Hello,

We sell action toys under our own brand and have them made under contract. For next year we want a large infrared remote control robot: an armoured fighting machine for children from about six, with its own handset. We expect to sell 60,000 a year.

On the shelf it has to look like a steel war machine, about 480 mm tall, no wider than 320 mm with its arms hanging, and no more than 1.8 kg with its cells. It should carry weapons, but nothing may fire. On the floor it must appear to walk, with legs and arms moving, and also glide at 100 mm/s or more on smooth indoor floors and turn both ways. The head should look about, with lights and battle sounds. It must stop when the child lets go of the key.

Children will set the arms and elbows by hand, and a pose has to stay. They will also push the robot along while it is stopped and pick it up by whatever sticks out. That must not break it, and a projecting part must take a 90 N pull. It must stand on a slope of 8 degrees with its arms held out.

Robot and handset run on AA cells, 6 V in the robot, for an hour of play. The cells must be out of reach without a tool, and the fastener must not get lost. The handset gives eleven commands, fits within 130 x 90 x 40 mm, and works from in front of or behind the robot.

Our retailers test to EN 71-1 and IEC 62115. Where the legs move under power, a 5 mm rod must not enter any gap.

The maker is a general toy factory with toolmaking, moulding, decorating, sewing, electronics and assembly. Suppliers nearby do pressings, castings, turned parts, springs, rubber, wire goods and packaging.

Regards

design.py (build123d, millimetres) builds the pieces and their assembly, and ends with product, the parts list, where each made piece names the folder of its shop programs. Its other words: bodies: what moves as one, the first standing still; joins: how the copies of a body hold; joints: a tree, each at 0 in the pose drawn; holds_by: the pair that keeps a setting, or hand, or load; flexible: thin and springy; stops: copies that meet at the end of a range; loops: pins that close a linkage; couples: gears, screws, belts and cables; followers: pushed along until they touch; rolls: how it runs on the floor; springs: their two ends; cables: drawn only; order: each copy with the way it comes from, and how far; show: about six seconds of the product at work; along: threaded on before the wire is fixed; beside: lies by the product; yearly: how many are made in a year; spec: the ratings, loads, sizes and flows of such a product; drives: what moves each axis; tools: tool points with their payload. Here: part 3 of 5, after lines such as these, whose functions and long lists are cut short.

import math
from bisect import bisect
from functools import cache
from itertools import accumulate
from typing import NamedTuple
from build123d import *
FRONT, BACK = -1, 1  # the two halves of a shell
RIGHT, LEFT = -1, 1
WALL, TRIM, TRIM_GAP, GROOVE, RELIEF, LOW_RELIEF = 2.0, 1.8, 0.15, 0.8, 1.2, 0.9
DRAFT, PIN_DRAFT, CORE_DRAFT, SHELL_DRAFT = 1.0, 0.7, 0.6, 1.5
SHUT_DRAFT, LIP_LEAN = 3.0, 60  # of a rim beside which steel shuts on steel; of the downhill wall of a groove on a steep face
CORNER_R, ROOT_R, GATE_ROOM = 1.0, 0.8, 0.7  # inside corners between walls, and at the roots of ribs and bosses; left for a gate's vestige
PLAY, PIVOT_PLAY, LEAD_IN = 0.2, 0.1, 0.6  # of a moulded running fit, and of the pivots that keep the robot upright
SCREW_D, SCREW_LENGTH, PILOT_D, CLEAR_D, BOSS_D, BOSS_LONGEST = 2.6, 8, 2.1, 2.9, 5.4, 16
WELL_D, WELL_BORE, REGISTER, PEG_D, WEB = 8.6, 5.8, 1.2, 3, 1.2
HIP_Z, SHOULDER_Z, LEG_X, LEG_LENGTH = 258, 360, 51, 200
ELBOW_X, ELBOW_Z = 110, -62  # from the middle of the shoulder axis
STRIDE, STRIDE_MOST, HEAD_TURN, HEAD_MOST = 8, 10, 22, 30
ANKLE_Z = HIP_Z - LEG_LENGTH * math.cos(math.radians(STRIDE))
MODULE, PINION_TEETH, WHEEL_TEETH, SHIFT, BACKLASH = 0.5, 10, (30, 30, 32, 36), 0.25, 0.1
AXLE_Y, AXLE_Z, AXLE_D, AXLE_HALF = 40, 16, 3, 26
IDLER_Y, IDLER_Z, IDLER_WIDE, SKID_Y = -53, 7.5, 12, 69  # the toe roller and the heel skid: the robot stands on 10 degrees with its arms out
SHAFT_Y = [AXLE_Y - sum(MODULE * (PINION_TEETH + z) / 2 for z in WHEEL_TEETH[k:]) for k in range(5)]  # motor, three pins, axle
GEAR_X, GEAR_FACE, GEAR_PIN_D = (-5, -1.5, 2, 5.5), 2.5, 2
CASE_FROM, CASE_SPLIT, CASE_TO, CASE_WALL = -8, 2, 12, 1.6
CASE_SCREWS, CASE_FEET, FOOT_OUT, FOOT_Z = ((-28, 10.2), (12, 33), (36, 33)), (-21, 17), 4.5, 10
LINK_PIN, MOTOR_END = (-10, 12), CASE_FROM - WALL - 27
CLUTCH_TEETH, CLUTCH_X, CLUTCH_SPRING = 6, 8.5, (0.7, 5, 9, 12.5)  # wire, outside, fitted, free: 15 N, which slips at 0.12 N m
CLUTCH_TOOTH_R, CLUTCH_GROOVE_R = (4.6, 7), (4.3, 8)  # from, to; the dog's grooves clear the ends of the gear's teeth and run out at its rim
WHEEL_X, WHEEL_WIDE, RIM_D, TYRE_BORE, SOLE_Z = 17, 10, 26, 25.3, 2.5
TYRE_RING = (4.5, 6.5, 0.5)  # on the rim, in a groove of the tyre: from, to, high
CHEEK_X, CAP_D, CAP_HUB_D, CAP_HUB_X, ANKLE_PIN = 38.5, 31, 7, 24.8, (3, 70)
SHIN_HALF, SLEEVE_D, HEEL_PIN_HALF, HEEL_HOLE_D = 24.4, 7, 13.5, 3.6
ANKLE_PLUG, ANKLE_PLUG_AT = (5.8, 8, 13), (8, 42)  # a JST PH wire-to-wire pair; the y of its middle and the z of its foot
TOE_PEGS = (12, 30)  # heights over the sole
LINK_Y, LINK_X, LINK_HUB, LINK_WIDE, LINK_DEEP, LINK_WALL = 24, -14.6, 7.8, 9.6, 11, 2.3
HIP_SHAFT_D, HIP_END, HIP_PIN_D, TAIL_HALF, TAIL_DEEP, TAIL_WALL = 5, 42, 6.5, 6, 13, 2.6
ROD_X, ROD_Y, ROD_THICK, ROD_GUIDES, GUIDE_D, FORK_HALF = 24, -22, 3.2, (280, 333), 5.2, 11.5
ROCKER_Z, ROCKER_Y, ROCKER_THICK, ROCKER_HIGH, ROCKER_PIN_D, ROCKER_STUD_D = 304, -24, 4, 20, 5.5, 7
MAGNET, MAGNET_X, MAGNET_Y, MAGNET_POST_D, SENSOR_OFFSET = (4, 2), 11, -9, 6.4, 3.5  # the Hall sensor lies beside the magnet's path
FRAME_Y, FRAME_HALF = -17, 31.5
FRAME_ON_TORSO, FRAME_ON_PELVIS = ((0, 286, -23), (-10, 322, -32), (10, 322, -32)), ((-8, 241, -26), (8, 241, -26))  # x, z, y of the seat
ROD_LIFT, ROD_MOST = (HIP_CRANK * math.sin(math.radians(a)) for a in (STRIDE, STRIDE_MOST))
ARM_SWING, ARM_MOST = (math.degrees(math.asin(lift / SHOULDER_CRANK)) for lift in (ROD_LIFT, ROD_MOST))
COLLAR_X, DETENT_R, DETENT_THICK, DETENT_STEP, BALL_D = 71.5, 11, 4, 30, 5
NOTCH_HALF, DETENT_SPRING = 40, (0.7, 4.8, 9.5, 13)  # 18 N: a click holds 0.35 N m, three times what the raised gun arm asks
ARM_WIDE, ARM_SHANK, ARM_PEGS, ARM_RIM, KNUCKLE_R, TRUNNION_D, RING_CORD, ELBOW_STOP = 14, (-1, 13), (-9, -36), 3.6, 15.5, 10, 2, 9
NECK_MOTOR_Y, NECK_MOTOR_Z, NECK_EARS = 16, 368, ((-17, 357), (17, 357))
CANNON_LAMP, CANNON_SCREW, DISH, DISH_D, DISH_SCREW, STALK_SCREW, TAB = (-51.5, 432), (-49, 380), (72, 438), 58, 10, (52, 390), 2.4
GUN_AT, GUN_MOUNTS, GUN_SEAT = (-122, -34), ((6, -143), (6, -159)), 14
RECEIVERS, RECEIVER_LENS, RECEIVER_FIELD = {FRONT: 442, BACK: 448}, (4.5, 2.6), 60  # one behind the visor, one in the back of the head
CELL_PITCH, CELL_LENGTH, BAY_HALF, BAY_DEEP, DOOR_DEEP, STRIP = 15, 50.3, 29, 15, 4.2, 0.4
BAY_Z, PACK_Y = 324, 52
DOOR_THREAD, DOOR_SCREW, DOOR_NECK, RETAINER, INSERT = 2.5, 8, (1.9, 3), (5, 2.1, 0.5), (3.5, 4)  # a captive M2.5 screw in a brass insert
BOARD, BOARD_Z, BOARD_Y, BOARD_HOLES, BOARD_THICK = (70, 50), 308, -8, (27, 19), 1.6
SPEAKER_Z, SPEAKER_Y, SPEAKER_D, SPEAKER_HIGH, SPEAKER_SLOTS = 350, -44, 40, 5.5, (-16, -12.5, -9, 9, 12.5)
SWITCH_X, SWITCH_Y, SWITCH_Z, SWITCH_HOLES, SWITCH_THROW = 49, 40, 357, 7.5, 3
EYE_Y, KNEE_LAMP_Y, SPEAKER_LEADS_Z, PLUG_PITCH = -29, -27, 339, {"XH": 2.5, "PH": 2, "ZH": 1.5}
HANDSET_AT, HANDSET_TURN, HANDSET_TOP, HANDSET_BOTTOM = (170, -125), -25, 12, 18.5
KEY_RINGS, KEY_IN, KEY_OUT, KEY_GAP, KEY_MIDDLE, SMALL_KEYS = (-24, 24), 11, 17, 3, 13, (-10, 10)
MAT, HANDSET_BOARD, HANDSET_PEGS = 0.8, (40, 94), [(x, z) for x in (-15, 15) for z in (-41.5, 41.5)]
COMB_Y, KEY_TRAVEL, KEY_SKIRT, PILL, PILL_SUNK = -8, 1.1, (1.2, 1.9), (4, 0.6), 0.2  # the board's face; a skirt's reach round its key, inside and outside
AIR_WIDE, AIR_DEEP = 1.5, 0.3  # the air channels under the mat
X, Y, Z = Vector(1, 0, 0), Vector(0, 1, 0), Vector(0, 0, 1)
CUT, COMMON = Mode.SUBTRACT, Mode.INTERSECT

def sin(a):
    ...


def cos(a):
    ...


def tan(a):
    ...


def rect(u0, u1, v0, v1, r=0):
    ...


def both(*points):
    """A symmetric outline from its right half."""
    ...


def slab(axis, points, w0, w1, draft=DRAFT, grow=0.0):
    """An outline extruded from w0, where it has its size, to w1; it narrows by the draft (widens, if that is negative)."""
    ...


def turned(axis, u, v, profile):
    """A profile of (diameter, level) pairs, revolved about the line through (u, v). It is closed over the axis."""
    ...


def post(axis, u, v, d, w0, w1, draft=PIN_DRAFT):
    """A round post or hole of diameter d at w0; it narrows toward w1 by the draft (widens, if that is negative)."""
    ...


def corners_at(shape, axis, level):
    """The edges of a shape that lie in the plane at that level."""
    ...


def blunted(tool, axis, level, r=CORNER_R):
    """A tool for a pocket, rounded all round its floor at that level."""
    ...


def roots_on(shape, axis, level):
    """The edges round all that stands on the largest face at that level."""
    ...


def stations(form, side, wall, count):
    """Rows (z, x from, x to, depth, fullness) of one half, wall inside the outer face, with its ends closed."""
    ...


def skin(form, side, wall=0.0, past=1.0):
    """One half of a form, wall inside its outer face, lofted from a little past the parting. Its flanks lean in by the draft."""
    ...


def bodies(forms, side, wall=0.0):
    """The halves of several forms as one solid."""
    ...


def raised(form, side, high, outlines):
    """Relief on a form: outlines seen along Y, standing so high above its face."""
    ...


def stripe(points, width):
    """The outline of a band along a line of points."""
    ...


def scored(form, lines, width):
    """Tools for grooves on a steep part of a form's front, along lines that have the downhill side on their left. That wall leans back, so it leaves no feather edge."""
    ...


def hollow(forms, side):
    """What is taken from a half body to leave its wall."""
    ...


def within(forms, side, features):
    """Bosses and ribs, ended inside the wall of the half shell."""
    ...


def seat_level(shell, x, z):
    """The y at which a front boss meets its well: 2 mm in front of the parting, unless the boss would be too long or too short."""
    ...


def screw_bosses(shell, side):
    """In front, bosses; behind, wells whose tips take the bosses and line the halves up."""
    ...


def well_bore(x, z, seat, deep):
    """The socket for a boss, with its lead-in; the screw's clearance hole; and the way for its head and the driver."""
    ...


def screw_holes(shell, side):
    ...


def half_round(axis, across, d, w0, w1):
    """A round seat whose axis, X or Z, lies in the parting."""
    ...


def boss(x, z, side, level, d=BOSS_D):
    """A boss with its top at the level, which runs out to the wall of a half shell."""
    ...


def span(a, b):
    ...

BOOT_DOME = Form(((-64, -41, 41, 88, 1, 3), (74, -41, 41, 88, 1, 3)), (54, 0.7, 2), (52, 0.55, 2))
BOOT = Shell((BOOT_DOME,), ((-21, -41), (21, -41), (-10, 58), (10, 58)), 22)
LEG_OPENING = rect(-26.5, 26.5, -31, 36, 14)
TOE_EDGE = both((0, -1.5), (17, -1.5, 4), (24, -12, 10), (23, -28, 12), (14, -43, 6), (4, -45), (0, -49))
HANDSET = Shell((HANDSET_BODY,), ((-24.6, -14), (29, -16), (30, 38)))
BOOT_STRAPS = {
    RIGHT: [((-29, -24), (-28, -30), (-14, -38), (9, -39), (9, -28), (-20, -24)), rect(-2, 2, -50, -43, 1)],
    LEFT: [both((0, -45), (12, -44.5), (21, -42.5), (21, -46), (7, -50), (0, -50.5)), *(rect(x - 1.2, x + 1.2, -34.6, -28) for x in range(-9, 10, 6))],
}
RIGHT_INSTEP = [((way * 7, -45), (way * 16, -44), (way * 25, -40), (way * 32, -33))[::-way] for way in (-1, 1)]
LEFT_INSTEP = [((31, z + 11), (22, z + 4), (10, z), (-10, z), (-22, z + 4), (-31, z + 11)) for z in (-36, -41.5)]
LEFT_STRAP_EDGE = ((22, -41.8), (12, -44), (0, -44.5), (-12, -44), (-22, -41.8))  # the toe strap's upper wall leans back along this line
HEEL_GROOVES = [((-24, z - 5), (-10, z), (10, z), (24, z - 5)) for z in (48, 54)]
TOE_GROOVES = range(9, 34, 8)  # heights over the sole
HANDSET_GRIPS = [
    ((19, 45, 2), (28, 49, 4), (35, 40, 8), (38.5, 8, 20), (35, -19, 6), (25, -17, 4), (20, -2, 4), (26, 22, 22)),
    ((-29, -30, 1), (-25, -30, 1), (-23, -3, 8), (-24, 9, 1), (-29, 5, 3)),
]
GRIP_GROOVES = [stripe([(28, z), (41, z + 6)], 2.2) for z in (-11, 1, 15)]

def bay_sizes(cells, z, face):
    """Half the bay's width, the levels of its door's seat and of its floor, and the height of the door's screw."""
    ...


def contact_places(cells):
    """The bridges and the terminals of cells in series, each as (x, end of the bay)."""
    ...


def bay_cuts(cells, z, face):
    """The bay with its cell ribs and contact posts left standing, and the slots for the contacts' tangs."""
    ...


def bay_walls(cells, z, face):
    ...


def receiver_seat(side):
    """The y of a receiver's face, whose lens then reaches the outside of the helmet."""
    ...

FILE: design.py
def make_rocker():
    """Joins the two rods. A post on it carries a magnet through the frame to the board's Hall sensor, which so reads the stride."""
    end, tip, (d, high) = ROD_X + 5.5, MAGNET_Y - ROCKER_Y, MAGNET
    edge = both((4, -ROCKER_HIGH / 2, 8), (end, -4.8, 5), (end, 4.8, 5), (4, ROCKER_HIGH / 2, 8))
    with BuildPart() as part:
        add(slab("Y", edge, 0, -ROCKER_THICK, CORE_DRAFT))
        add([turned("Y", x, 0, [(ROCKER_PIN_D, -1), (ROCKER_PIN_D, 4.2 - LEAD_IN), (ROCKER_PIN_D - 2 * LEAD_IN, 4.2)]) for x in (-ROD_X, ROD_X)])
        add(post("Y", MAGNET_X, 0, MAGNET_POST_D + 0.3, 0, tip, CORE_DRAFT))
        add([
            post("Y", 0, 0, ROCKER_STUD_D + PLAY, 1, -ROCKER_THICK - 1, 0),
            *(post("Y", x, 0, 2, -ROCKER_THICK - 1, -0.5, CORE_DRAFT) for x in (-ROD_X, ROD_X)),
            turned("Y", MAGNET_X, 0, [(d + 0.5, tip + 0.1), (d - 0.09, tip - 0.3), (d - 0.09, tip - high), (3.2, tip - high), (2.9, 0), (3, -ROCKER_THICK - 1)]),
        ], mode=CUT)
    return part.part


def frame_studs():
    """The frame's shouldered studs: x, z, the diameter, the level of the shoulder and that of the top."""
    rods = [(hand * ROD_X, z, GUIDE_D, ROD_Y + ROD_THICK / 2 + 0.15, ROD_Y - ROD_THICK / 2 - 0.15) for hand in (RIGHT, LEFT) for z in ROD_GUIDES]
    return [*rods, (0, ROCKER_Z, ROCKER_STUD_D, ROCKER_Y + 0.15, ROCKER_Y - ROCKER_THICK - 0.15)]


def board_holes():
    return [(u * BOARD_HOLES[0], BOARD_Z + v * BOARD_HOLES[1]) for u in (-1, 1) for v in (-1, 1)]


def shaft_cores(hand):
    """The shafts stand still in these bores, each of which has a lead-in."""
    d, faces = HIP_SHAFT_D + PIVOT_PLAY / 2, [(y, FRAME_HALF - (y - FRAME_Y) * tan(CORE_DRAFT)) for y in (0, LINK_Y)]
    return [turned("X", y, HIP_Z, [(d, hand * 27), (d, hand * (x - LEAD_IN)), (d + 3 * LEAD_IN, hand * (x + LEAD_IN / 2)), (d + 4 * LEAD_IN, hand * 60)]) for y, x in faces]


FRAME_EDGE = both((0, 234), (15, 234, 4), (15, HIP_Z - 7.5, 2), (FRAME_HALF + 0.1, HIP_Z - 7.5, 2), (FRAME_HALF + 0.1, 342, 4), (23, 364, 4), (0, 364))
FRAME_TRAY, TRAY_WALL = rect(-FRAME_HALF, FRAME_HALF, HIP_Z - 7, HIP_Z + 8, 2), 2.6
TRAY_ROOM = rect(TRAY_WALL - FRAME_HALF, FRAME_HALF - TRAY_WALL, HIP_Z - 7 + TRAY_WALL, HIP_Z + 8 - TRAY_WALL, TRAY_WALL / 2)
FRAME_RIBS = [
    rect(-0.9, 0.9, 235.5, HIP_Z - 6),
    *(rect(way * x - 0.9, way * x + 0.9, HIP_Z + 6.5, top) for x, top in ((5.4, 316), (NECK_EARS[1][0], 354), (BOARD_HOLES[0], 336)) for way in (-1, 1)),
]


def make_hip_frame():
    """A plate with the linkage on its front, and the hip shafts, the board and the neck motor on its back."""
    front, back = FRAME_Y, FRAME_Y + WALL
    wells, ears, magnet = FRAME_ON_TORSO + FRAME_ON_PELVIS, NECK_MOTOR_Y - 10, SPEAKER_Y + SPEAKER_HIGH
    with BuildPart() as part:
        add(slab("Y", FRAME_EDGE, front, back, 0, 2 * CORNER_R))
        # ribs, and the tray that carries the two shafts
        add([slab("Y", edge, back - 1, back + 4.5, CORE_DRAFT) for edge in FRAME_RIBS])
        add(slab("Y", FRAME_TRAY, back - 1, LINK_Y + 6.5, CORE_DRAFT))
        add(blunted(slab("Y", TRAY_ROOM, back, LINK_Y + 7, -CORE_DRAFT), "Y", back), mode=CUT)
        # studs for the rods and the rocker, and a rib that braces the rocker's
        add(slab("Y", rect(-1.3, 1.3, FRAME_ON_TORSO[0][1] + 2, ROCKER_Z + 13), front + 1, ROCKER_Y + 1.4, CORE_DRAFT))
        add([
            turned("Y", x, z, [(d + 3.4, front + 1), (d + 3.2, shoulder), (d, shoulder), (d, top + 0.4), (d - 0.8, top)])
            for x, z, d, shoulder, top in frame_studs()
        ])
        # wells for the screws into torso and pelvis, and the post that holds the speaker in its seat
        add([post("Y", x, z, WELL_D, y - REGISTER, front + 1, -PIN_DRAFT) for x, z, y in wells])
        add(post("Y", 0, SPEAKER_Z, WELL_D, magnet, front + 1, -PIN_DRAFT))
        # bosses for the board and the neck motor
        add([post("Y", x, z, BOSS_D, BOARD_Y, back - 1, -PIN_DRAFT) for x, z in board_holes()])
        add([post("Y", x, z, 7, ears, back - 1, -PIN_DRAFT) for x, z in NECK_EARS])
        # all of these are rounded into the plate, which is then trimmed to its outline
        for level in (front, back):
            fillet(roots_on(part, "Y", level), CORNER_R)
        add(slab("Y", FRAME_EDGE, magnet - 1, LINK_Y + 7, 0), mode=COMMON)
        # bores of shafts and screws, the window for the rocker's magnet, and the hole for the speaker's plug
        add([*shaft_cores(RIGHT), *shaft_cores(LEFT)], mode=CUT)
        add([post("Y", x, z, PILOT_D, top - 0.5, back + 1, CORE_DRAFT) for x, z, *_, top in frame_studs()], mode=CUT)
        add([well_bore(x, z, y, back + 1 - y) for x, z, y in wells], mode=CUT)
        add([post("Y", x, z, PILOT_D, BOARD_Y + 0.5, back, CORE_DRAFT) for x, z in board_holes()], mode=CUT)
        add([turned("Y", x, z, [(PILOT_D, ears + 0.5), (PILOT_D - 0.18, ears - 8), (3.8, ears - 8), (4.2, front - 1)]) for x, z in NECK_EARS], mode=CUT)
        add(slab("Y", rect(MAGNET_X - 4.2, MAGNET_X + 4.2, ROCKER_Z - 6, ROCKER_Z + 6, 4), front - 1, back + 1, 0), mode=CUT)
        add([post("Y", 0, SPEAKER_Z, 5, magnet + WALL, back + 1, -PIN_DRAFT), post("Y", 0, SPEAKER_LEADS_Z, 8, front - 1, back + 1, 0)], mode=CUT)
    return part.part


HIP_SHAFT = (
    (7.6, -HIP_END - 1.6), (8, -HIP_END - 1.3), (8, -HIP_END - 0.1), (HIP_SHAFT_D, -HIP_END - 0.1), (HIP_SHAFT_D, HIP_END + 1.8),
    (HIP_SHAFT_D - 2 * LEAD_IN, HIP_END + 1.8 + LEAD_IN),
)
CLIP_GROOVE = (4, HIP_END + 0.1, HIP_END + 0.85)  # for a DIN 6799 4 clip


def make_hip_shaft():
    with BuildPart() as part:
        add(turned("Z", 0, 0, HIP_SHAFT))
        add(post("Z", 0, 0, HIP_SHAFT_D + 2, *CLIP_GROOVE[1:], 0).cut(post("Z", 0, 0, *CLIP_GROOVE, 0)), mode=CUT)
    return part.part


# ================================================================ boots
UPRIGHT = Pos(0, 0, SOLE_Z) * Rot(-90, 0, 0)  # stands a boot on its sole
ANKLE_UP = SOLE_Z - ANKLE_Z  # the ankle's y in a boot that is drawn on its toe


def cheeks(wall):
    """The flats round the ankle that carry the caps."""
    r = CAP_D / 2 + 2 - wall
    edge = ((-10, -r - 6), (-10, r + 6), (ANKLE_UP - r, r - 2, r - 3), (ANKLE_UP - r, 2 - r, r - 3))
    return Compound(
        slab("X", edge, -50, 50, 0).intersect(
            slab("Y", rect(wall - CHEEK_X, CHEEK_X - wall, -40, 40), ANKLE_UP + 45, ANKLE_UP - 25, DRAFT, 45 * tan(DRAFT))
        ).solids()
    )


def leg_opening():
    return slab("Y", LEG_OPENING, -66, -100, -SHUT_DRAFT, -0.15)


def boot_cores(hand):
    """Side cores for the ankle caps' hubs and for the toe cap's pegs, each with the way it draws."""
    return [
        (post("X", ANKLE_UP, LINK_Y, HEEL_HOLE_D, hand * 32, hand * 70, 0), "+X" if hand == LEFT else "-X"),  # the way in for the heel pin
        *((post("X", ANKLE_UP, 0, CAP_HUB_D + 0.1, way * 34, way * 70, 0), name) for way, name in ((-1, "-X"), (1, "+X"))),
        *((post("Z", 0, -h, PEG_D + 0.1, toe_front(h, WALL) + 1.5, -100, 0), "-Z") for h in TOE_PEGS),
    ]


def toe_front(high, wall):
    """The z of the boot's toe at that height, on its middle line."""
    rows = stations(BOOT_DOME, FRONT, wall, 120)
    return next(a[0] + (b[0] - a[0]) * (high - a[3]) / (b[3] - a[3]) for a, b in zip(rows, rows[1:]) if a[3] <= high < b[3])


def boot(hand):
    forms = BOOT.forms
    with BuildPart() as part:
        add(bodies(forms, FRONT))
        straps = Compound(raised(BOOT_DOME, FRONT, RELIEF, BOOT_STRAPS[hand]))
        add(straps if hand == RIGHT else straps.cut(*scored(BOOT_DOME, [LEFT_STRAP_EDGE], 2)))
        add(scored(BOOT_DOME, RIGHT_INSTEP, 2.8) if hand == RIGHT else scored(BOOT_DOME, LEFT_INSTEP, 1.6), mode=CUT)
        add(scored(BOOT_DOME, HEEL_GROOVES, 1.6), mode=CUT)
        add(cheeks(0))
        add([*hollow(forms, FRONT), cheeks(WALL)], mode=CUT)
        add(leg_opening(), mode=CUT)
        add(within(forms, FRONT, screw_bosses(BOOT, FRONT)))
        add([*screw_holes(BOOT, FRONT), *(core for core, _ in boot_cores(hand))], mode=CUT)
    return part.part


def make_right_boot():
    return boot(RIGHT)


def make_left_boot():
    return boot(LEFT)


def make_toe_cap():
    """A ribbed bumper; its ribs run across the boot's line of draw, so it is a moulding of its own."""
    with BuildPart() as part:
        add(slab("Z", TOE_EDGE, -80, -30, 0))
        add(skin(BOOT_DOME, FRONT, -TRIM_GAP - TRIM), mode=COMMON)
        add(
            Compound([slab("Z", rect(-30, 30, -h - 1, -h + 1), -80, -30, 0) for h in TOE_GROOVES]).cut(skin(BOOT_DOME, FRONT, GROOVE - TRIM_GAP - TRIM)),
            mode=CUT,
        )
        add(skin(BOOT_DOME, FRONT, -TRIM_GAP), mode=CUT)
        add([post("Z", 0, -h, PEG_D, toe_front(h, -TRIM_GAP - TRIM / 2), toe_front(h, WALL) + 0.5) for h in TOE_PEGS])
    return part.part


def make_ankle_cap():
    """Along Z, from the boot's cheek. Its hub passes the boot's wall and is pressed on the ankle pin."""
    reach, r = CAP_HUB_X - CHEEK_X - 0.3, CAP_D / 2
    with BuildPart() as part:
        with BuildSketch(Plane.XZ):
            with BuildLine():
                Polyline((r - 1.8, 0.4), (r - 1.7, 0), (r, 0), (r - 0.1, 1.6))
                TangentArc((0, 5), (r - 0.1, 1.6), tangent=(1, 0))
                Line((0, 5), (0, 3.2))
                TangentArc((0, 3.2), (r - 1.8, 0.4), tangent=(1, 0))
            make_face()
        revolve(axis=Axis.Z)
        add(post("Z", 0, 0, CAP_HUB_D + 0.1, 3.6, reach, CORE_DRAFT))
        add(post("Z", 0, 0, ANKLE_PIN[0] + 0.15, reach - 0.1, 3, CORE_DRAFT), mode=CUT)
    return part.part


def drive_feet():
    return [(x, y) for x in (CASE_FROM - WALL - FOOT_OUT, CASE_TO + WALL + FOOT_OUT) for y in CASE_FEET]


def make_sole():
    with BuildPart() as part:
        add(skin(BOOT_DOME, FRONT, WALL + 0.15))
        add(slab("Y", rect(-60, 60, -90, BOOT_DOME.rows[-1][0] - WALL - GATE_ROOM), 0, -TRIM, 0), mode=COMMON)  # the flat at the heel is for the gate
        add([post("Y", x, z, WELL_D, seat_level(BOOT, x, z) - REGISTER, -1, -PIN_DRAFT) for x, z in BOOT.screws])
        add([post("Y", x, y, BOSS_D, SOLE_Z - FOOT_Z, -1, -PIN_DRAFT) for x, y in drive_feet()])
        add(slab("Y", rect(MOTOR_END - 1.5, MOTOR_END - 0.05, SHAFT_Y[0] - 3, SHAFT_Y[0] + 3), -1, SOLE_Z - AXLE_Z, CORE_DRAFT))  # keeps the motor in its cradle
        add(slab("Y", rect(-12, 12, SKID_Y - 1.2, SKID_Y + 1.2, 1.1), -0.5, SOLE_Z - 1, 15))
        add([*screw_holes(BOOT, BACK), *(post("Y", x, y, PILOT_D, SOLE_Z - FOOT_Z - 0.5, -1, CORE_DRAFT) for x, y in drive_feet())], mode=CUT)
        with BuildSketch(Plane.XZ):  # windows for the wheels
            with Locations([(way * (WHEEL_X + WHEEL_WIDE / 2), AXLE_Y) for way in (-1, 1)]):
                RectangleRounded(WHEEL_WIDE + 2, 25, 1.5)
            with Locations((0, IDLER_Y)):
                RectangleRounded(IDLER_WIDE + 1.6, 2 * IDLER_Z - 0.4, 0.6)
        extrude(amount=3, both=True, mode=CUT)
    return part.part


# ================================================================ boot drive
CASE_NOSE = IDLER_Y + IDLER_Z + 1.5
CASE_EDGE = (
    (CASE_NOSE, 4.4, 1.8), (AXLE_Y + 11.5, 4.4, 3), (AXLE_Y + 11.5, 26, 6), (AXLE_Y, 40, 4), (-9, 40, 4), (-15, 28, 4), (-20, 16, 2), (CASE_NOSE, 16, 2),
)
# The tower carries the shin on two sleeves and the link on the heel pin, so the robot's weight goes straight to the axles and the sole is only a cover.
CASE_TOWER = ((-4.2, 38), (LINK_Y - 1, 38), (LINK_Y + 8, ANKLE_Z - 3, 2), (LINK_Y + 7.6, ANKLE_Z + 4.5, 5), (-4, ANKLE_Z + 4.5, 3.5))
CASE_EAR = ((IDLER_Y - 3.4, 4.45, 3), (CASE_NOSE + 1, 4.45), (CASE_NOSE + 1, 13), (IDLER_Y - 3.4, 10.8, 3))
CASE_PINS, CLUTCH_HUB_D = ((LINK_Y, ANKLE_Z), (IDLER_Y, IDLER_Z)), 6
# A vee under the link's eye brings it into line with the heel pin's holes as the boot is pushed on.
CASE_VEE = stripe([(LINK_Y + way * 6.4, ANKLE_Z - (LINK_WIDE / 2 + PLAY + 0.8) / sin(45) + 6.4 * abs(way)) for way in (-1, 0, 1)], CASE_WALL)


def tower_bore(y, d, inner, outer, draft):
    """A hole for one of the ankle's two pins, with a lead-in at its outer mouth."""
    way, wide = math.copysign(1, outer), d + 2 * abs(outer - inner) * tan(draft)
    return turned("X", y, ANKLE_Z, [(d, inner - way), (d, inner + way), (wide, outer - way * LEAD_IN), (wide + 3 * LEAD_IN, outer + way * LEAD_IN / 2)])

def case_half(way):
    """way: -1 the half that carries the motor, 1 its cover."""
    inner = CASE_FROM if way < 0 else CASE_TO
    outer, sleeve = inner + way * WALL, way * (SHIN_HALF - WALL - 0.6)
    gears = [(y, x - PLAY if way < 0 else x + 6.5 + 0.5 * (k == 2) + PLAY) for k, (y, x) in enumerate(zip(SHAFT_Y[1:4], GEAR_X))]
    with BuildPart() as part:
        add(slab("X", CASE_EDGE, CASE_SPLIT, outer, CORE_DRAFT))
        add(slab("X", CASE_EDGE, CASE_SPLIT - way, inner, CORE_DRAFT, -CASE_WALL + 0.05), mode=CUT)
        add([slab("X", CASE_TOWER, inner, outer, 0), slab("X", rect(-3.9, LINK_Y - 1, 39, 40.3), inner, CASE_SPLIT, CORE_DRAFT)])
        add(turned("X", 0, ANKLE_Z, [(SLEEVE_D + 2 * abs(sleeve - outer) * tan(CORE_DRAFT), outer), (SLEEVE_D, sleeve - way * LEAD_IN), (SLEEVE_D - 2 * LEAD_IN, sleeve)]))
        add([slab("X", CASE_EAR, inner, outer, 0), slab("X", rect(CASE_NOSE - 0.3, CASE_NOSE + 1.2, 4.6, 13.2), inner, CASE_SPLIT, CORE_DRAFT)])  # carries the roller's pin
        add([post("X", y, AXLE_Z, 3.5, top, inner + way, -CORE_DRAFT) for y, top in gears])  # space the gears
        add(post("X", IDLER_Y, IDLER_Z, 5.9, inner + way, way * (IDLER_WIDE / 2 + PLAY), CORE_DRAFT))  # holds the roller by its hub, so its rim runs clear
        for y in CASE_FEET:  # slotted feet
            x = outer + way * FOOT_OUT
            add(slab("X", rect(y - 4, y + 4, FOOT_Z, FOOT_Z + WALL), outer - way, x + way * 3, 0))
            add([
                post("Z", x, y, CLEAR_D, FOOT_Z - 1, FOOT_Z + 3, 0),
                slab("Z", rect(*span(x, x + way * 4), y - CLEAR_D / 2, y + CLEAR_D / 2), FOOT_Z - 1, FOOT_Z + 3, 0),
            ], mode=CUT)
        if way < 0:
            add(slab("X", rect(SHAFT_Y[0] - 11.9, SHAFT_Y[0] + 11.9, AXLE_Z - 9.4, AXLE_Z + 9.4, 6), outer + 1, outer - 14, CORE_DRAFT))  # cradle for a 130 motor, 20 x 15
            grips = [span(SHAFT_Y[0] + u * 1.1, SHAFT_Y[0] + u * 2.5) for u in (-1, 1)]  # the motor's leads are pressed in between these
            add([slab("X", rect(*grip, AXLE_Z + 8.5, AXLE_Z + 12), outer + 1, outer - 13.5, CORE_DRAFT) for grip in grips])
            fins = [span(*(ANKLE_PLUG_AT[0] + u * (ANKLE_PLUG[1] / 2 + v) for v in (0.05, 1.5))) for u in (-1, 1)]  # the ankle connector is glued in between these
            add([slab("X", rect(*fin, ANKLE_PLUG_AT[1], ANKLE_PLUG_AT[1] + 7), outer + 1, outer - 5, CORE_DRAFT) for fin in fins])
            add(slab("X", CASE_VEE, inner, CASE_SPLIT, CORE_DRAFT))
            add(Solid.make_loft([motor_section(outer, 0), motor_section(outer - 15, 0.16)], ruled=True), mode=CUT)
            add([
                *(post("X", y, z, 5.9, outer, LINK_PIN[0] - 1.5, CORE_DRAFT) for y, z in CASE_PINS),
                *(post("X", y, z, BOSS_D, CASE_TO, inner - 1, -PIN_DRAFT) for y, z in CASE_SCREWS),
            ])
            add([
                post("X", SHAFT_Y[0], AXLE_Z, 6.1, inner + 1, outer - 1, 0),
                *(post("X", y, z, PILOT_D, CASE_TO + 0.5, inner, CORE_DRAFT) for y, z in CASE_SCREWS),
            ], mode=CUT)
        else:
            add([
                post("X", LINK_Y, ANKLE_Z, 5.9, inner + 1, -CASE_FROM, CORE_DRAFT),
                *(post("X", y, z, BOSS_D + 2.4, inner + 1, inner - 1.5, 0) for y, z in CASE_SCREWS),
            ])
            add([
                turned("X", y, z, [(BOSS_D + 0.3, inner - 2), (BOSS_D + 0.15, inner), (CLEAR_D, inner), (CLEAR_D, outer + 1)]) for y, z in CASE_SCREWS
            ], mode=CUT)
        # seats of the pins, and the axles' bearings
        add([post("X", y, AXLE_Z, GEAR_PIN_D + 0.02, inner + way * 0.1, top - way, -0.5) for y, top in gears], mode=CUT)
        add(post("X", IDLER_Y, IDLER_Z, AXLE_D + 0.1, way * 5, LINK_PIN[way > 0] + way * 0.1, 0), mode=CUT)
        add(tower_bore(0, ANKLE_PIN[0] + PIVOT_PLAY, inner, sleeve, CORE_DRAFT), mode=CUT)
        add(tower_bore(LINK_Y, AXLE_D - 0.05, -way * CASE_FROM, outer if way > 0 else LINK_PIN[0] - 1.5, 0), mode=CUT)
        add(post("X", AXLE_Y, AXLE_Z, (AXLE_D if way < 0 else CLUTCH_HUB_D) + PLAY, inner - way, outer + way, 0), mode=CUT)
    return part.part


def motor_section(x, grow):
    """The flatted round of a 130 motor's can, across X."""
    r, flat = 10 + grow, 7.5 + grow
    y, spot = math.sqrt(r * r - flat * flat), lambda u, v: Vector(x, SHAFT_Y[0] + u, AXLE_Z + v)
    return Wire([
        edge
        for w in (-1, 1) for edge in (
            Edge.make_three_point_arc(spot(w * y, -w * flat), spot(w * r, 0), spot(w * y, w * flat)),
            Edge.make_line(spot(w * y, w * flat), spot(-w * y, w * flat)),
        )
    ])


def make_gear_case():
    return case_half(-1)


def make_gear_cover():
    return case_half(1)


def spur(count):
    """The face of an involute spur gear, 20 degrees. Pinions have a tooth on +x; wheels, shifted the other way, have a gap there."""
    shift, pitch = (SHIFT if count == PINION_TEETH else -SHIFT), MODULE * count / 2
    base, tip, root = pitch * cos(20), pitch + MODULE * (0.95 + shift), pitch - MODULE * (1.25 - shift)
    involute = lambda r: math.tan(a := math.acos(min(base / r, 1))) - a
    half = lambda r: (MODULE * (math.pi / 2 + 2 * shift * tan(20)) - BACKLASH / 2) / (2 * pitch) + involute(pitch) - involute(r)
    low, edges = max(base, root), []
    for k in range(count):
        middle = 2 * math.pi * (k + 0.5 * (shift < 0)) / count
        spot = lambda r, a: Vector(r * math.cos(middle + a), r * math.sin(middle + a))
        for way in (-1, 1):
            edges.append(Edge.make_three_point_arc(*(spot(r, way * half(r)) for r in (low, 0.6 * low + 0.4 * tip, tip))))
            if low > root:
                edges.append(Edge.make_line(spot(root, way * half(low)), spot(low, way * half(low))))
        edges += [
            Edge.make_line(spot(tip, -half(tip)), spot(tip, half(tip))),
            Edge.make_line(spot(root, half(low)), spot(root, 2 * math.pi / count - half(low))),
        ]
    return Face(Wire(edges))


def make_pinion():
    with BuildPart() as part:
        extrude(spur(PINION_TEETH), 5, Z)
        add(turned("Z", 0, 0, [(2.4, -0.1), (1.91, 0.4), (1.91, 6)]), mode=CUT)  # pressed on the motor's knurled 2 mm shaft
    return part.part


def compound_gear(count, length):
    with BuildPart() as part:
        extrude(spur(count), GEAR_FACE, Z)
        extrude(spur(PINION_TEETH), length, Z)
        add(post("Z", 0, 0, GEAR_PIN_D + 0.1, -1, length + 1, 0), mode=CUT)
    return part.part


def make_gear_30():
    return compound_gear(WHEEL_TEETH[0], 6.5)


def make_gear_32():
    return compound_gear(WHEEL_TEETH[2], 7)


def clutch_teeth(inner, outer):
    """Radial V teeth on the face z = 0, between two radii."""
    tooth = slab("X", ((-1.1, -0.2), (1.1, -0.2), (0.15, 0.75), (-0.15, 0.75)), inner, outer, 0)
    return [tooth.rotate(Axis.Z, 360 * k / CLUTCH_TEETH) for k in range(CLUTCH_TEETH)]


def make_output_gear():
    """Free on the axle, with its clutch face at z = 0."""
    with BuildPart() as part:
        extrude(spur(WHEEL_TEETH[3]), CLUTCH_X - GEAR_X[3], -Z)
        add([post("Z", 0, 0, 5.4, -1, -6, 0), *clutch_teeth(*CLUTCH_TOOTH_R)])
        add(post("Z", 0, 0, AXLE_D + 0.1, -7, 1, 0), mode=CUT)
    return part.part


def make_clutch_dog():
    with BuildPart() as part:
        add(
            turned(
                "Z", 0, 0,
                [
                    (15.6, 0), (15.6, 2.8), (8, 2.8), (8, CASE_TO - CLUTCH_X - PLAY), (CLUTCH_HUB_D, CASE_TO - CLUTCH_X - PLAY),
                    (CLUTCH_HUB_D - 0.1, WHEEL_X - CLUTCH_X - 2),
                ],
            )
        )
        add([*clutch_teeth(*CLUTCH_GROOVE_R), turned("Z", 0, 0, [(3.5, -0.1), (AXLE_D - 0.05, 0.4), (AXLE_D - 0.05, 9)])], mode=CUT)
    return part.part


def make_drive_wheel():
    """A dished wheel along Z, with its hub toward the gear case."""
    start, end, high = TYRE_RING
    with BuildPart() as part:
        add(
            turned(
                "Z", 0, 0,
                [(RIM_D - 0.15, 0), (RIM_D, start), (RIM_D + 2 * high, start), (RIM_D + 1.6 * high, end), (RIM_D, end), (RIM_D - 0.15, WHEEL_WIDE)],
            )
        )
        add(blunted(post("Z", 0, 0, RIM_D - 4, WHEEL_WIDE + 1, WALL).cut(post("Z", 0, 0, 6.4, WALL - 1, WHEEL_WIDE - 3)), "Z", WALL), mode=CUT)
        add(post("Z", 0, 0, 6.4, 0.5, GATE_ROOM - 2, DRAFT))
        fillet(ShapeList(corners_at(part, "Z", 0)).sort_by(SortBy.RADIUS)[0], ROOT_R)
        add(turned("Z", 0, 0, [(3.6, -2.4), (AXLE_D - 0.05, -0.8), (AXLE_D - 0.05, WHEEL_WIDE)]), mode=CUT)
    return part.part


def make_idler_roller():
    """Runs free on its pin. It is hard and smooth, so that it skids sideways when the robot turns."""
    rim, half = 2 * IDLER_Z, IDLER_WIDE / 2
    with BuildPart() as part:
        add(turned("Z", 0, 0, [(rim - 1, -half), (rim - 0.12, 0.5 - half), (rim, 0), (rim - 0.12, half - 0.5), (rim - 1, half)]))
        add([post("Z", 0, 0, rim - 4, way * (half + 1), way) for way in (-1, 1)], mode=CUT)
        add(turned("Z", 0, 0, [(5.6, -half), (5.8, 0), (5.6, half)]))
        add(turned("Z", 0, 0, [(AXLE_D + 0.35, -half - 1), (AXLE_D + 0.15, 0), (AXLE_D + 0.35, half + 1)]), mode=CUT)
    return part.part


def make_tyre():
    """Stretched over the wheel, whose ring keeps it from walking off."""
    start, end, high = TYRE_RING
    with BuildPart() as part:
        with BuildSketch(Plane.XZ):
            with Locations((TYRE_BORE / 2, 0)):
                Rectangle(AXLE_Z - TYRE_BORE / 2, WHEEL_WIDE - 1, align=Align.MIN)
            fillet(vertices().group_by(Axis.X)[-1], 1.2)
            with Locations((TYRE_BORE / 2, (start + end) / 2 - 1)):
                Rectangle(2 * high, end - start + PLAY, mode=CUT)
        revolve(axis=Axis.Z)
    return part.part


def wire_pin(d, w0, w1):
    return [(d - 0.6, w0), (d, w0 + 0.3), (d, w1 - 0.3), (d - 0.6, w1)]


SPRING_SEAT = CLUTCH_X - 6 - CLUTCH_SPRING[2]
DRIVE_AXLE = [
    *(pin := wire_pin(AXLE_D, 2 - AXLE_HALF, AXLE_HALF - 2))[:2],
    (AXLE_D, CASE_FROM + PLAY), (5.2, CASE_FROM + PLAY), (5.2, SPRING_SEAT), (AXLE_D, SPRING_SEAT), *pin[2:],
]
ANKLE_WIRE = wire_pin(ANKLE_PIN[0], -ANKLE_PIN[1] / 2, ANKLE_PIN[1] / 2)
HEEL_WIRE = wire_pin(AXLE_D, -HEEL_PIN_HALF, HEEL_PIN_HALF)


def steel_pin(profile):
    with BuildPart() as part:
        add(turned("Z", 0, 0, profile))
    return part.part


def make_drive_axle():
    """Knurled under the wheels and the clutch dog; its collar seats the clutch spring."""
    return steel_pin(DRIVE_AXLE)


def make_ankle_pin():
    return steel_pin(ANKLE_WIRE)


def make_heel_pin():
    """Joins the link to the gear case. It is knurled at the end that goes in last."""
    return steel_pin(HEEL_WIRE)


# ================================================================ handset
KEY_FACE = -HANDSET_TOP - 0.8
MAT_Y = WALL - HANDSET_TOP
IR_LAMP = (5, 51.2)
KEY_SPOTS = [
    *(((KEY_IN + KEY_OUT) / 2 * u, z + (KEY_IN + KEY_OUT) / 2 * v) for z in KEY_RINGS for u, v in ((-1, 0), (0, -1), (1, 0), (0, 1))),
    (SMALL_KEYS[0], 0), (0, KEY_RINGS[0]), (SMALL_KEYS[1], 0),
]


def keys(grow, level):
    """The faces of the eleven keys: two rings of four, one in the middle of the lower ring, and two small ones between the rings."""
    with BuildSketch(Plane.XZ.offset(-level)) as sketch:
        with Locations([(0, z) for z in KEY_RINGS]):
            Circle(KEY_OUT + grow)
            Circle(KEY_IN - grow, mode=CUT)
            for turn in (45, -45):
                Rectangle(2 * KEY_OUT + 4, KEY_GAP - 2 * grow, rotation=turn, mode=CUT)
        fillet(sketch.vertices(), 1.2 + grow)
        with Locations((0, KEY_RINGS[0])):
            Circle(KEY_MIDDLE / 2 + grow)
        with Locations([(x, 0) for x in SMALL_KEYS]):
            SlotOverall(11 + 2 * grow, 5 + 2 * grow)
    return sketch.sketch


def handset_notches(side):
    return [half_round("Z", IR_LAMP[0], 5.05, IR_LAMP[1] + 0.9, 58), half_round("Z", IR_LAMP[0], 6, IR_LAMP[1] - 1, IR_LAMP[1] + 1)]


def make_handset_top():
    forms, face = HANDSET.forms, -HANDSET_TOP
    with BuildPart() as part:
        add(bodies(forms, FRONT))
        add([post("Y", 0, z, 2 * KEY_OUT + 8, face + 1, KEY_FACE, 5) for z in KEY_RINGS])
        add([slab("Y", edge, face + 1, face - 1, 5) for edge in HANDSET_GRIPS])
        add([slab("Y", edge, face - 0.2, face - 2, 0) for edge in GRIP_GROOVES], mode=CUT)
        add(turned("Y", 0, KEY_RINGS[1], [(KEY_MIDDLE + 2, face), (KEY_MIDDLE + 2, KEY_FACE), (KEY_MIDDLE - 3, KEY_FACE - 0.8)]))
        add(hollow(forms, FRONT), mode=CUT)
        # pegs for mat and board, whose shoulders hold the mat down
        pegs = [boss(x, z, FRONT, y, d) for x, z in HANDSET_PEGS for y, d in ((COMB_Y + 5, PEG_D - 0.15), (COMB_Y - MAT, 4.4))]
        add(within(forms, FRONT, [*screw_bosses(HANDSET, FRONT), *pegs]))
        add([*screw_holes(HANDSET, FRONT), *handset_notches(FRONT)], mode=CUT)
        extrude(keys(0.3, MAT_Y + 0.5), 4, -Y, mode=CUT)
    return part.part


def make_handset_bottom():
    forms, board = HANDSET.forms, COMB_Y + BOARD_THICK
    _, seat, floor, _ = bay_sizes(2, 0, HANDSET_BOTTOM)
    with BuildPart() as part:
        add(bodies(forms, BACK))
        add(hollow(forms, BACK), mode=CUT)
        add(within(forms, BACK, [*screw_bosses(HANDSET, BACK), *(boss(x, z, BACK, board) for x, z in HANDSET_PEGS)]))
        add([*bay_walls(2, 0, HANDSET_BOTTOM), *(post("Y", 0, z, 3.4, board, floor - 1, -PIN_DRAFT) for z in (-19, 19))])
        add([
            *screw_holes(HANDSET, BACK), *handset_notches(BACK),
            *(post("Y", x, z, PEG_D + 0.1, board - 0.5, seat - WALL if z > 0 else HANDSET_BOTTOM - WALL - 0.5, CORE_DRAFT) for x, z in HANDSET_PEGS),
        ], mode=CUT)
        add(bay_cuts(2, 0, HANDSET_BOTTOM), mode=CUT)
    return part.part


def key_cones(reach, high):
    """Under each key, a cone of 45 degrees that starts on the board, so far outside the key."""
    return [Solid.make_loft([a.outer_wire(), b.outer_wire()], ruled=True) for a, b in zip(keys(reach, COMB_Y).faces(), keys(reach - high, COMB_Y - high).faces())]


def make_key_mat():
    """Each key stands on a conical skirt, which snaps through and brings its carbon pill down on a comb of the board."""
    # The skirts are 0.5 thick, the least that the press fills
    (inside, outside), (d, high) = KEY_SKIRT, PILL
    with BuildPart() as part:
        with BuildSketch(Plane.XZ.offset(-COMB_Y)):
            RectangleRounded(*HANDSET_BOARD, 6)
            with Locations(HANDSET_PEGS):
                Circle(PEG_D / 2 + 0.05, mode=CUT)
        extrude(amount=MAT)
        add(key_cones(outside, outside))
        extrude(keys(0, COMB_Y - outside), COMB_Y - outside - KEY_FACE + 1.8, -Y)
        add(key_cones(inside, KEY_TRAVEL + high - PILL_SUNK), mode=CUT)
        add([post("Y", x, z, d, COMB_Y, COMB_Y - KEY_TRAVEL - high, 0) for x, z in KEY_SPOTS], mode=CUT)
        # a channel from edge to edge under each row of keys lets the air out and in again
        with BuildSketch(Plane.XZ.offset(-COMB_Y)):
            with Locations(sorted({(0, z) for _, z in KEY_SPOTS})):
                Rectangle(HANDSET_BOARD[0] + 2, AIR_WIDE)
        extrude(amount=AIR_DEEP, taper=SHUT_DRAFT, mode=CUT)
    return part.part


# ================================================================ boards and contacts
def circuit_board(size, corner, holes, d):
    with BuildPart() as part:
        with BuildSketch():
            RectangleRounded(*size, corner)
            with Locations(holes):
                Circle(d / 2, mode=CUT)
        extrude(amount=BOARD_THICK)
    return part.part


def make_main_board():
    return circuit_board(BOARD, 2, [(x, z - BOARD_Z) for x, z in board_holes()], CLEAR_D)


def make_handset_board():
    return circuit_board(HANDSET_BOARD, 6, HANDSET_PEGS, PEG_D + 0.1)


CONTACT_HIGH, LEAF_WIDE, LEAF_ROOT, LEAF_LENGTH, LEAF_ANGLE, LEAF_RADIUS, LEAF_SLOT = 12.5, 2.6, 8.8, 2.4, 30, 0.8, 0.8
TANG_WIDE, TANG_ROOT, TANG_END, TANG_HOLE = 3.8, LEAF_RADIUS - WALL, 3.4, 1.2
LEAF_BEND = math.radians(LEAF_ANGLE) * (LEAF_RADIUS + 0.43 * STRIP)
TANG_TIP = TANG_ROOT - math.pi / 2 * (LEAF_RADIUS + STRIP / 2) - TANG_END  # while it is flat
# A cell's plus pole lies on a leaf, and a coil spring pushes its minus pole with 5 N: 3 N on the shortest cell that IEC R6 allows.
CELL_AXIS, CONTACT_BACK = 7.2, BAY_HALF - 0.1
CELL_PLUS = CONTACT_BACK - STRIP - LEAF_RADIUS * (1 - cos(LEAF_ANGLE)) - LEAF_LENGTH * sin(LEAF_ANGLE)
CELL_SPRING = (0.5, 5.4, round(CELL_PLUS - CELL_LENGTH + CONTACT_BACK - STRIP, 2), 8.2)


def contact_edge(leaves, tip):
    half = (len(leaves) * CELL_PITCH - 2.4) / 2
    return both((TANG_WIDE / 2, tip), (TANG_WIDE / 2, 0), (half, 0), (half, CONTACT_HIGH))


def leaf_window(x):
    return rect(x - LEAF_WIDE / 2 - LEAF_SLOT, x + LEAF_WIDE / 2 + LEAF_SLOT, LEAF_ROOT - LEAF_BEND - LEAF_LENGTH - LEAF_SLOT, LEAF_ROOT + 0.6)


def bent_tab(x, wide, root, angle, length):
    """A tab of the strip, which runs toward -y and is bent up from its root."""
    r = LEAF_RADIUS
    on = lambda radius, a, run=0: (root - radius * sin(a) - run * cos(a), STRIP + r - radius * cos(a) + run * sin(a))
    with BuildPart() as part:
        with BuildSketch(Plane.YZ.offset(x)):
            with BuildLine():
                Polyline(on(r, 0), (root + 1, STRIP), (root + 1, 0), on(r + STRIP, 0))
                for radius in (r, r + STRIP):
                    ThreePointArc(on(radius, 0), on(radius, angle / 2), on(radius, angle))
                Polyline(on(r, angle), on(r, angle, length), on(r + STRIP, angle, length), on(r + STRIP, angle))
            make_face()
        extrude(amount=wide / 2, both=True)
    return part.part


def contact(leaves, fitted=True):
    """A plate with a short lanced leaf for each cell, which meets a plus pole or centres a spring. Its tang, with a hole for a lead, is pushed through the bay's floor and bent over."""
    with BuildPart() as part:
        with BuildSketch():
            Polygon(*contact_edge(leaves, TANG_ROOT if fitted else TANG_TIP), align=None)
        extrude(amount=STRIP)
        add([slab("Z", leaf_window(x), -1, 1, 0) for x in leaves], mode=CUT)
        add([bent_tab(x, LEAF_WIDE, LEAF_ROOT, LEAF_ANGLE, LEAF_LENGTH) for x in leaves])
        if fitted:
            add(bent_tab(0, TANG_WIDE, TANG_ROOT, 90, TANG_END))
            add(post("Y", 0, STRIP + LEAF_RADIUS + TANG_END / 2, TANG_HOLE, 0, -4, 0), mode=CUT)
        else:
            add(post("Z", 0, TANG_TIP + TANG_END / 2, TANG_HOLE, -1, 1, 0), mode=CUT)
    return part.part


BRIDGE_LEAVES, TERMINAL_LEAVES = (-CELL_PITCH / 2, CELL_PITCH / 2), (0,)


def make_cell_bridge():
    return contact(BRIDGE_LEAVES)


def make_cell_terminal():
    return contact(TERMINAL_LEAVES)


def coil(wire, outside, fitted, free):
    with BuildPart() as part:
        with BuildSketch():
            Circle(outside / 2)
            Circle(outside / 2 - wire, mode=CUT)
        extrude(amount=fitted)
    return part.part


def make_clutch_spring():
    return coil(*CLUTCH_SPRING)


def make_cell_spring():
    return coil(*CELL_SPRING)


def make_detent_spring():
    return coil(*DETENT_SPRING)


# ================================================================ bought parts
def tapping_screw(d, length, head, high, washer=0):
    with BuildPart() as part:
        add(
            turned(
                "Z", 0, 0,
                [
                    (0.2 * d, -length), (d, 0.8 * d - length), (d, 0),
                    *([(washer, 0), (washer, 0.6), (head, 0.6)] if washer else [(head, 0)]),
                    (head, 0.58 * high), (0.67 * head, high),
                ],
            )
        )
        with BuildSketch(Plane.XY.offset(high)):
            for turn in (0, 90):
                Rectangle(d, 0.22 * d, rotation=turn)
        extrude(amount=-0.42 * high, mode=CUT)
    return part.part


def make_screw():
    return tapping_screw(SCREW_D, SCREW_LENGTH, 4.9, 2.16)


def make_washer_screw():
    return tapping_screw(SCREW_D, SCREW_LENGTH, 4.9, 2.16, 9)


def make_door_screw():
    """Pan head, with a neck for its retainer."""
    neck, length = DOOR_NECK
    with BuildPart() as part:
        add(
            turned(
                "Z", 0, 0,
                [(2, -DOOR_SCREW), (DOOR_THREAD, 0.25 - DOOR_SCREW), (DOOR_THREAD, -length), (neck, -length), (neck, 0), (5, 0), (5, 1.3), (3.4, 2.1)],
            )
        )
        with BuildSketch(Plane.XY.offset(2.1)):
            for turn in (0, 90):
                Rectangle(DOOR_THREAD, 0.55, rotation=turn)
        extrude(amount=-0.9, mode=CUT)
    return part.part


def plain_ring(outside, inside, z0, z1):
    with BuildPart() as part:
        with BuildSketch(Plane.XY.offset(z0)):
            Circle(outside / 2)
            Circle(inside / 2, mode=CUT)
        extrude(amount=z1 - z0)
    return part.part


def make_screw_retainer():
    return plain_ring(*RETAINER[:2], 0, RETAINER[2])


def make_door_insert():
    return plain_ring(INSERT[0], DOOR_THREAD, -INSERT[1], 0)


def make_magnet():
    d, high = MAGNET
    return steel_pin([(d - 0.3, 0), (d, 0.2), (d, high - 0.2), (d - 0.3, high)])


def make_key_pill():
    return steel_pin([(PILL[0], 0), PILL])


def make_ankle_connector():
    """The plug in its socket; the socket's foot is z = 0."""
    thick, wide, high = ANKLE_PLUG
    with BuildPart() as part:
        Box(thick, wide, high - 2.5, align=(Align.CENTER, Align.CENTER, Align.MIN))
        Box(4.5, 5.8, high, align=(Align.CENTER, Align.CENTER, Align.MIN))
    return part.part


def make_switch_screw():
    return tapping_screw(2, 5, 3.8, 1.66)


def dowel(d, length):
    return steel_pin([(0.8 * d, 0), (d, 0.1 * d), (d, length - 0.1 * d), (0.8 * d, length)])


def make_gear_pin():
    return dowel(GEAR_PIN_D, CASE_TO - CASE_FROM)


def make_link_pin():
    """For the toe roller."""
    return dowel(AXLE_D, LINK_PIN[1] - LINK_PIN[0])


def make_clip():
    with BuildPart() as part:
        with BuildSketch():
            Circle(4.5)
            Circle(CLIP_GROOVE[0] / 2, mode=CUT)
            with Locations((2.5, 0)):
                Rectangle(5, 3.4, mode=CUT)
        extrude(amount=0.7)
    return part.part


def make_detent_ball():
    with BuildPart() as part:
        Sphere(BALL_D / 2)
    return part.part


def make_friction_ring():
    with BuildPart() as part:
        Torus((TRUNNION_D + RING_CORD) / 2, RING_CORD / 2)
    return part.part


def motor_can(top):
    """A 130-size can below the level top, with its brush cap and two solder tags."""
    with BuildPart() as part:
        with BuildSketch(Plane.XY.offset(top)):
            Circle(10)
            Rectangle(20, 15, mode=COMMON)
        extrude(amount=-25)
        add(post("Z", 0, 0, 10, top - 25, top - 27, 0))
        with Locations([(x, 8.5, top - 23) for x in (-4, 4)]):
            Box(1.6, 2.4, 0.4)
    return part.part


def make_motor():
    with BuildPart() as part:
        add([motor_can(0), post("Z", 0, 0, 6, 0, 1.6, 0)])
        add(post("Z", 0, 0, 2.04, 2, -25, 0), mode=CUT)
    return part.part


def make_motor_shaft():
    return steel_pin([(2, -24.9), (2, 9.3), (1.6, 9.5)])


def make_neck_motor():
    """A 130 motor under an in-line gearbox with two ears; the output points to +z."""
    with BuildPart() as part:
        with BuildSketch():
            RectangleRounded(24, 20, 3)
        extrude(amount=-20)
        add(motor_can(-20))
        with BuildSketch(Plane.XZ.offset(10)):
            with Locations((0, NECK_EARS[0][1] - NECK_MOTOR_Z)):
                SlotCenterToCenter(2 * NECK_EARS[1][0], 7)
            with Locations([(x, z - NECK_MOTOR_Z) for x, z in NECK_EARS]):
                Circle(CLEAR_D / 2, mode=CUT)
        extrude(amount=-WALL)
        add(post("Z", 0, 0, 3.06, 1, -10, 0), mode=CUT)
    return part.part


def make_neck_motor_shaft():
    with BuildPart() as part:
        add(post("Z", 0, 0, 3, -9.9, 7, 0))
        add(slab("Z", rect(1, 3, -2, 2), 1.9, 8, 0), mode=CUT)
    return part.part


def make_speaker():
    """Its face is z = 0; the magnet and the two tags are behind."""
    with BuildPart() as part:
        add(turned("Z", 0, 0, [(0, 1.2), (12, 1.6), (SPEAKER_D - 3, 0), (SPEAKER_D, 0), (SPEAKER_D, 2.2), (22, 3), (20, 3), (20, SPEAKER_HIGH)]))
        with Locations([(x, 14, 3) for x in (-3, 3)]):
            Box(2.4, 3, 1.2)
    return part.part


def make_switch():
    """A panel slide switch with the sizes of the SS12F15 pattern; its flange's face is z = 0."""
    with BuildPart() as part:
        with BuildSketch():
            Rectangle(19.5, 5.8)
            with Locations([(x, 0) for x in (-SWITCH_HOLES, SWITCH_HOLES)]):
                Circle(1.1, mode=CUT)
        extrude(amount=-0.5)
        with Locations((0, 0, -2.75)):
            Box(10.6, 5.8, 5.5)
        with Locations([(x, 0, -7) for x in (-3, 0, 3)]):
            Box(0.4, 1.5, 3)
        Box(3 + SWITCH_THROW, 3.1, 1.2, mode=CUT)
        with Locations((0, 0, -1.6)):
            Box(5 + SWITCH_THROW + 0.1, 4.1, 2.1, mode=CUT)
    return part.part


def make_switch_knob():
    with BuildPart() as part:
        with Locations((0, 0, -1.6)):
            Box(5, 4, 2)
        with Locations((0, 0, 4.7)):
            Box(3, 3, 10.6)
    return part.part


def lamp(d, high):
    with BuildPart() as part:
        add(turned("Z", 0, 0, [(d + 0.8, 0), (d + 0.8, 1), (d, 1), (d, high - d / 2)]))
        with Locations((0, 0, high - d / 2)):
            Sphere(d / 2, 0, 90, align=(Align.CENTER, Align.CENTER, Align.MIN))
        with Locations([(x, 0, -2) for x in (-1.25, 1.25)]):
            Box(0.5, 0.5, 4)
    return part.part


def make_small_lamp():
    return lamp(3, 5.16)


def make_large_lamp():
    return lamp(5, 8.6)


def make_receiver():
    """A 38 kHz receiver; the face round its lens is z = 0, and its three legs point to -y."""
    with BuildPart() as part:
        with Locations((0, -0.6, -1.5)):
            Box(6, 7, 3)
        add(turned("Z", 0, 0, [(RECEIVER_LENS[0], 0), (RECEIVER_LENS[0], 1), (3.4, 2.1), (1.4, RECEIVER_LENS[1])]))
        with Locations([(x, -6, -2) for x in (-2.54, 0, 2.54)]):
            Box(0.5, 4, 0.4)
    return part.part


def make_cell():
    return steel_pin([(13.5, 0), (14.3, 0.5), (14.3, CELL_LENGTH - 1.7), (13.5, CELL_LENGTH - 1.2), (5.1, CELL_LENGTH - 1.2), (5.1, CELL_LENGTH)])


# ================================================================ places
HANDS = (RIGHT, LEFT)
HERE, TO_X, TO_BACK, TO_FRONT, OVER = Location(), Plane.YZ.location, Rot(-90, 0, 0), Rot(90, 0, 0), Rot(0, 180, 0)  # turn a piece's z to x, to y, to -y, to -z
LEG_AT = {h: Pos(h * LEG_X, 0, HIP_Z) * Rot(h * STRIDE, 0, 0) for h in HANDS}
LINK_AT = {h: Pos(0, LINK_Y, 0) * LEG_AT[h] for h in HANDS}
BOOT_AT = {h: Pos(h * LEG_X, h * LEG_LENGTH * sin(STRIDE), 0) for h in HANDS}
ARM_AT = {h: Pos(0, 0, SHOULDER_Z) * Rot(h * ARM_SWING, 0, 0) for h in HANDS}
ELBOW_AT = {h: ARM_AT[h] * Pos(h * ELBOW_X, 0, ELBOW_Z) for h in HANDS}
ROD_AT = {h: Pos(0, ROD_Y, -h * ROD_LIFT) * Rot(0, 0, 90 - h * 90) for h in HANDS}
ROCKER_AT = Pos(0, ROCKER_Y, ROCKER_Z) * Rot(0, math.degrees(math.asin(ROD_LIFT / ROD_X)), 0)
HEAD_AT, GUN_PLACE, DISH_AT = Rot(0, 0, HEAD_TURN), ARM_AT[RIGHT] * Pos(*GUN_AT, 0), Pos(DISH[0], 0, DISH[1])
NECK_MOTOR_AT = Pos(0, NECK_MOTOR_Y, NECK_MOTOR_Z)
NECK_CRANK_AT = NECK_MOTOR_AT * Rot(0, 0, 90 + HEAD_TURN + math.degrees(math.asin(sin(HEAD_TURN) / sin(HEAD_MOST))))
SWITCH_AT, BOARD_AT = Pos(SWITCH_X, SWITCH_Y, SWITCH_Z) * TO_BACK * Rot(0, 0, -90), Pos(0, BOARD_Y, BOARD_Z) * TO_BACK
HANDSET_PLACE = Pos(*HANDSET_AT, HANDSET_BOTTOM) * Rot(0, 0, HANDSET_TURN) * Rot(-90, 0, 0)
BAYS = ((HERE, 4, BAY_Z, PACK_Y), (HANDSET_PLACE, 2, 0, HANDSET_BOTTOM))
DOOR_SEATS = [at * Pos(0, face - DOOR_DEEP, bay_sizes(cells, z, face)[3]) * TO_BACK for at, cells, z, face in BAYS]  # under each door's screw
RECEIVER_AT = {side: HEAD_AT * Pos(0, receiver_seat(side), z) * Rot(0, 0, 90 + side * 90) * TO_FRONT for side, z in RECEIVERS.items()}
ANKLE_PLUG_X = CASE_FROM - WALL - ANKLE_PLUG[0] / 2


def on_shaft(hand, k, x):
    """On the boot drive's shaft k, from the motor's (0) to the axle (4)."""
    return BOOT_AT[hand] * Pos(x, SHAFT_Y[k], AXLE_Z) * TO_X


def on_axle(hand, y, z, way, x):
    return BOOT_AT[hand] * Pos(way * x, y, z) * Rot(0, way * 90, 0)


def from_behind(at, seats):
    return [at * Pos(x, y, z) * TO_BACK for x, z, y in seats]


def shell_screws(at, shell):
    return from_behind(at, [(x, z, seat_level(shell, x, z) + WALL) for x, z in shell.screws])


def contacts(kind):
    """The places of the bridges (0) or terminals (1) in both bays."""
    return [
        at * Pos(x, bay_sizes(cells, z, face)[2], z + end * CONTACT_BACK) * (OVER if end > 0 else HERE)
        for at, cells, z, face in BAYS for x, end in contact_places(cells)[kind]
    ]


LANES = [
    at * Pos((k - (cells - 1) / 2) * CELL_PITCH, bay_sizes(cells, z, face)[2] + CELL_AXIS, z) * (OVER if k % 2 else HERE)
    for at, cells, z, face in BAYS for k in range(cells)
]
WORD = {RIGHT: "right", LEFT: "left"}
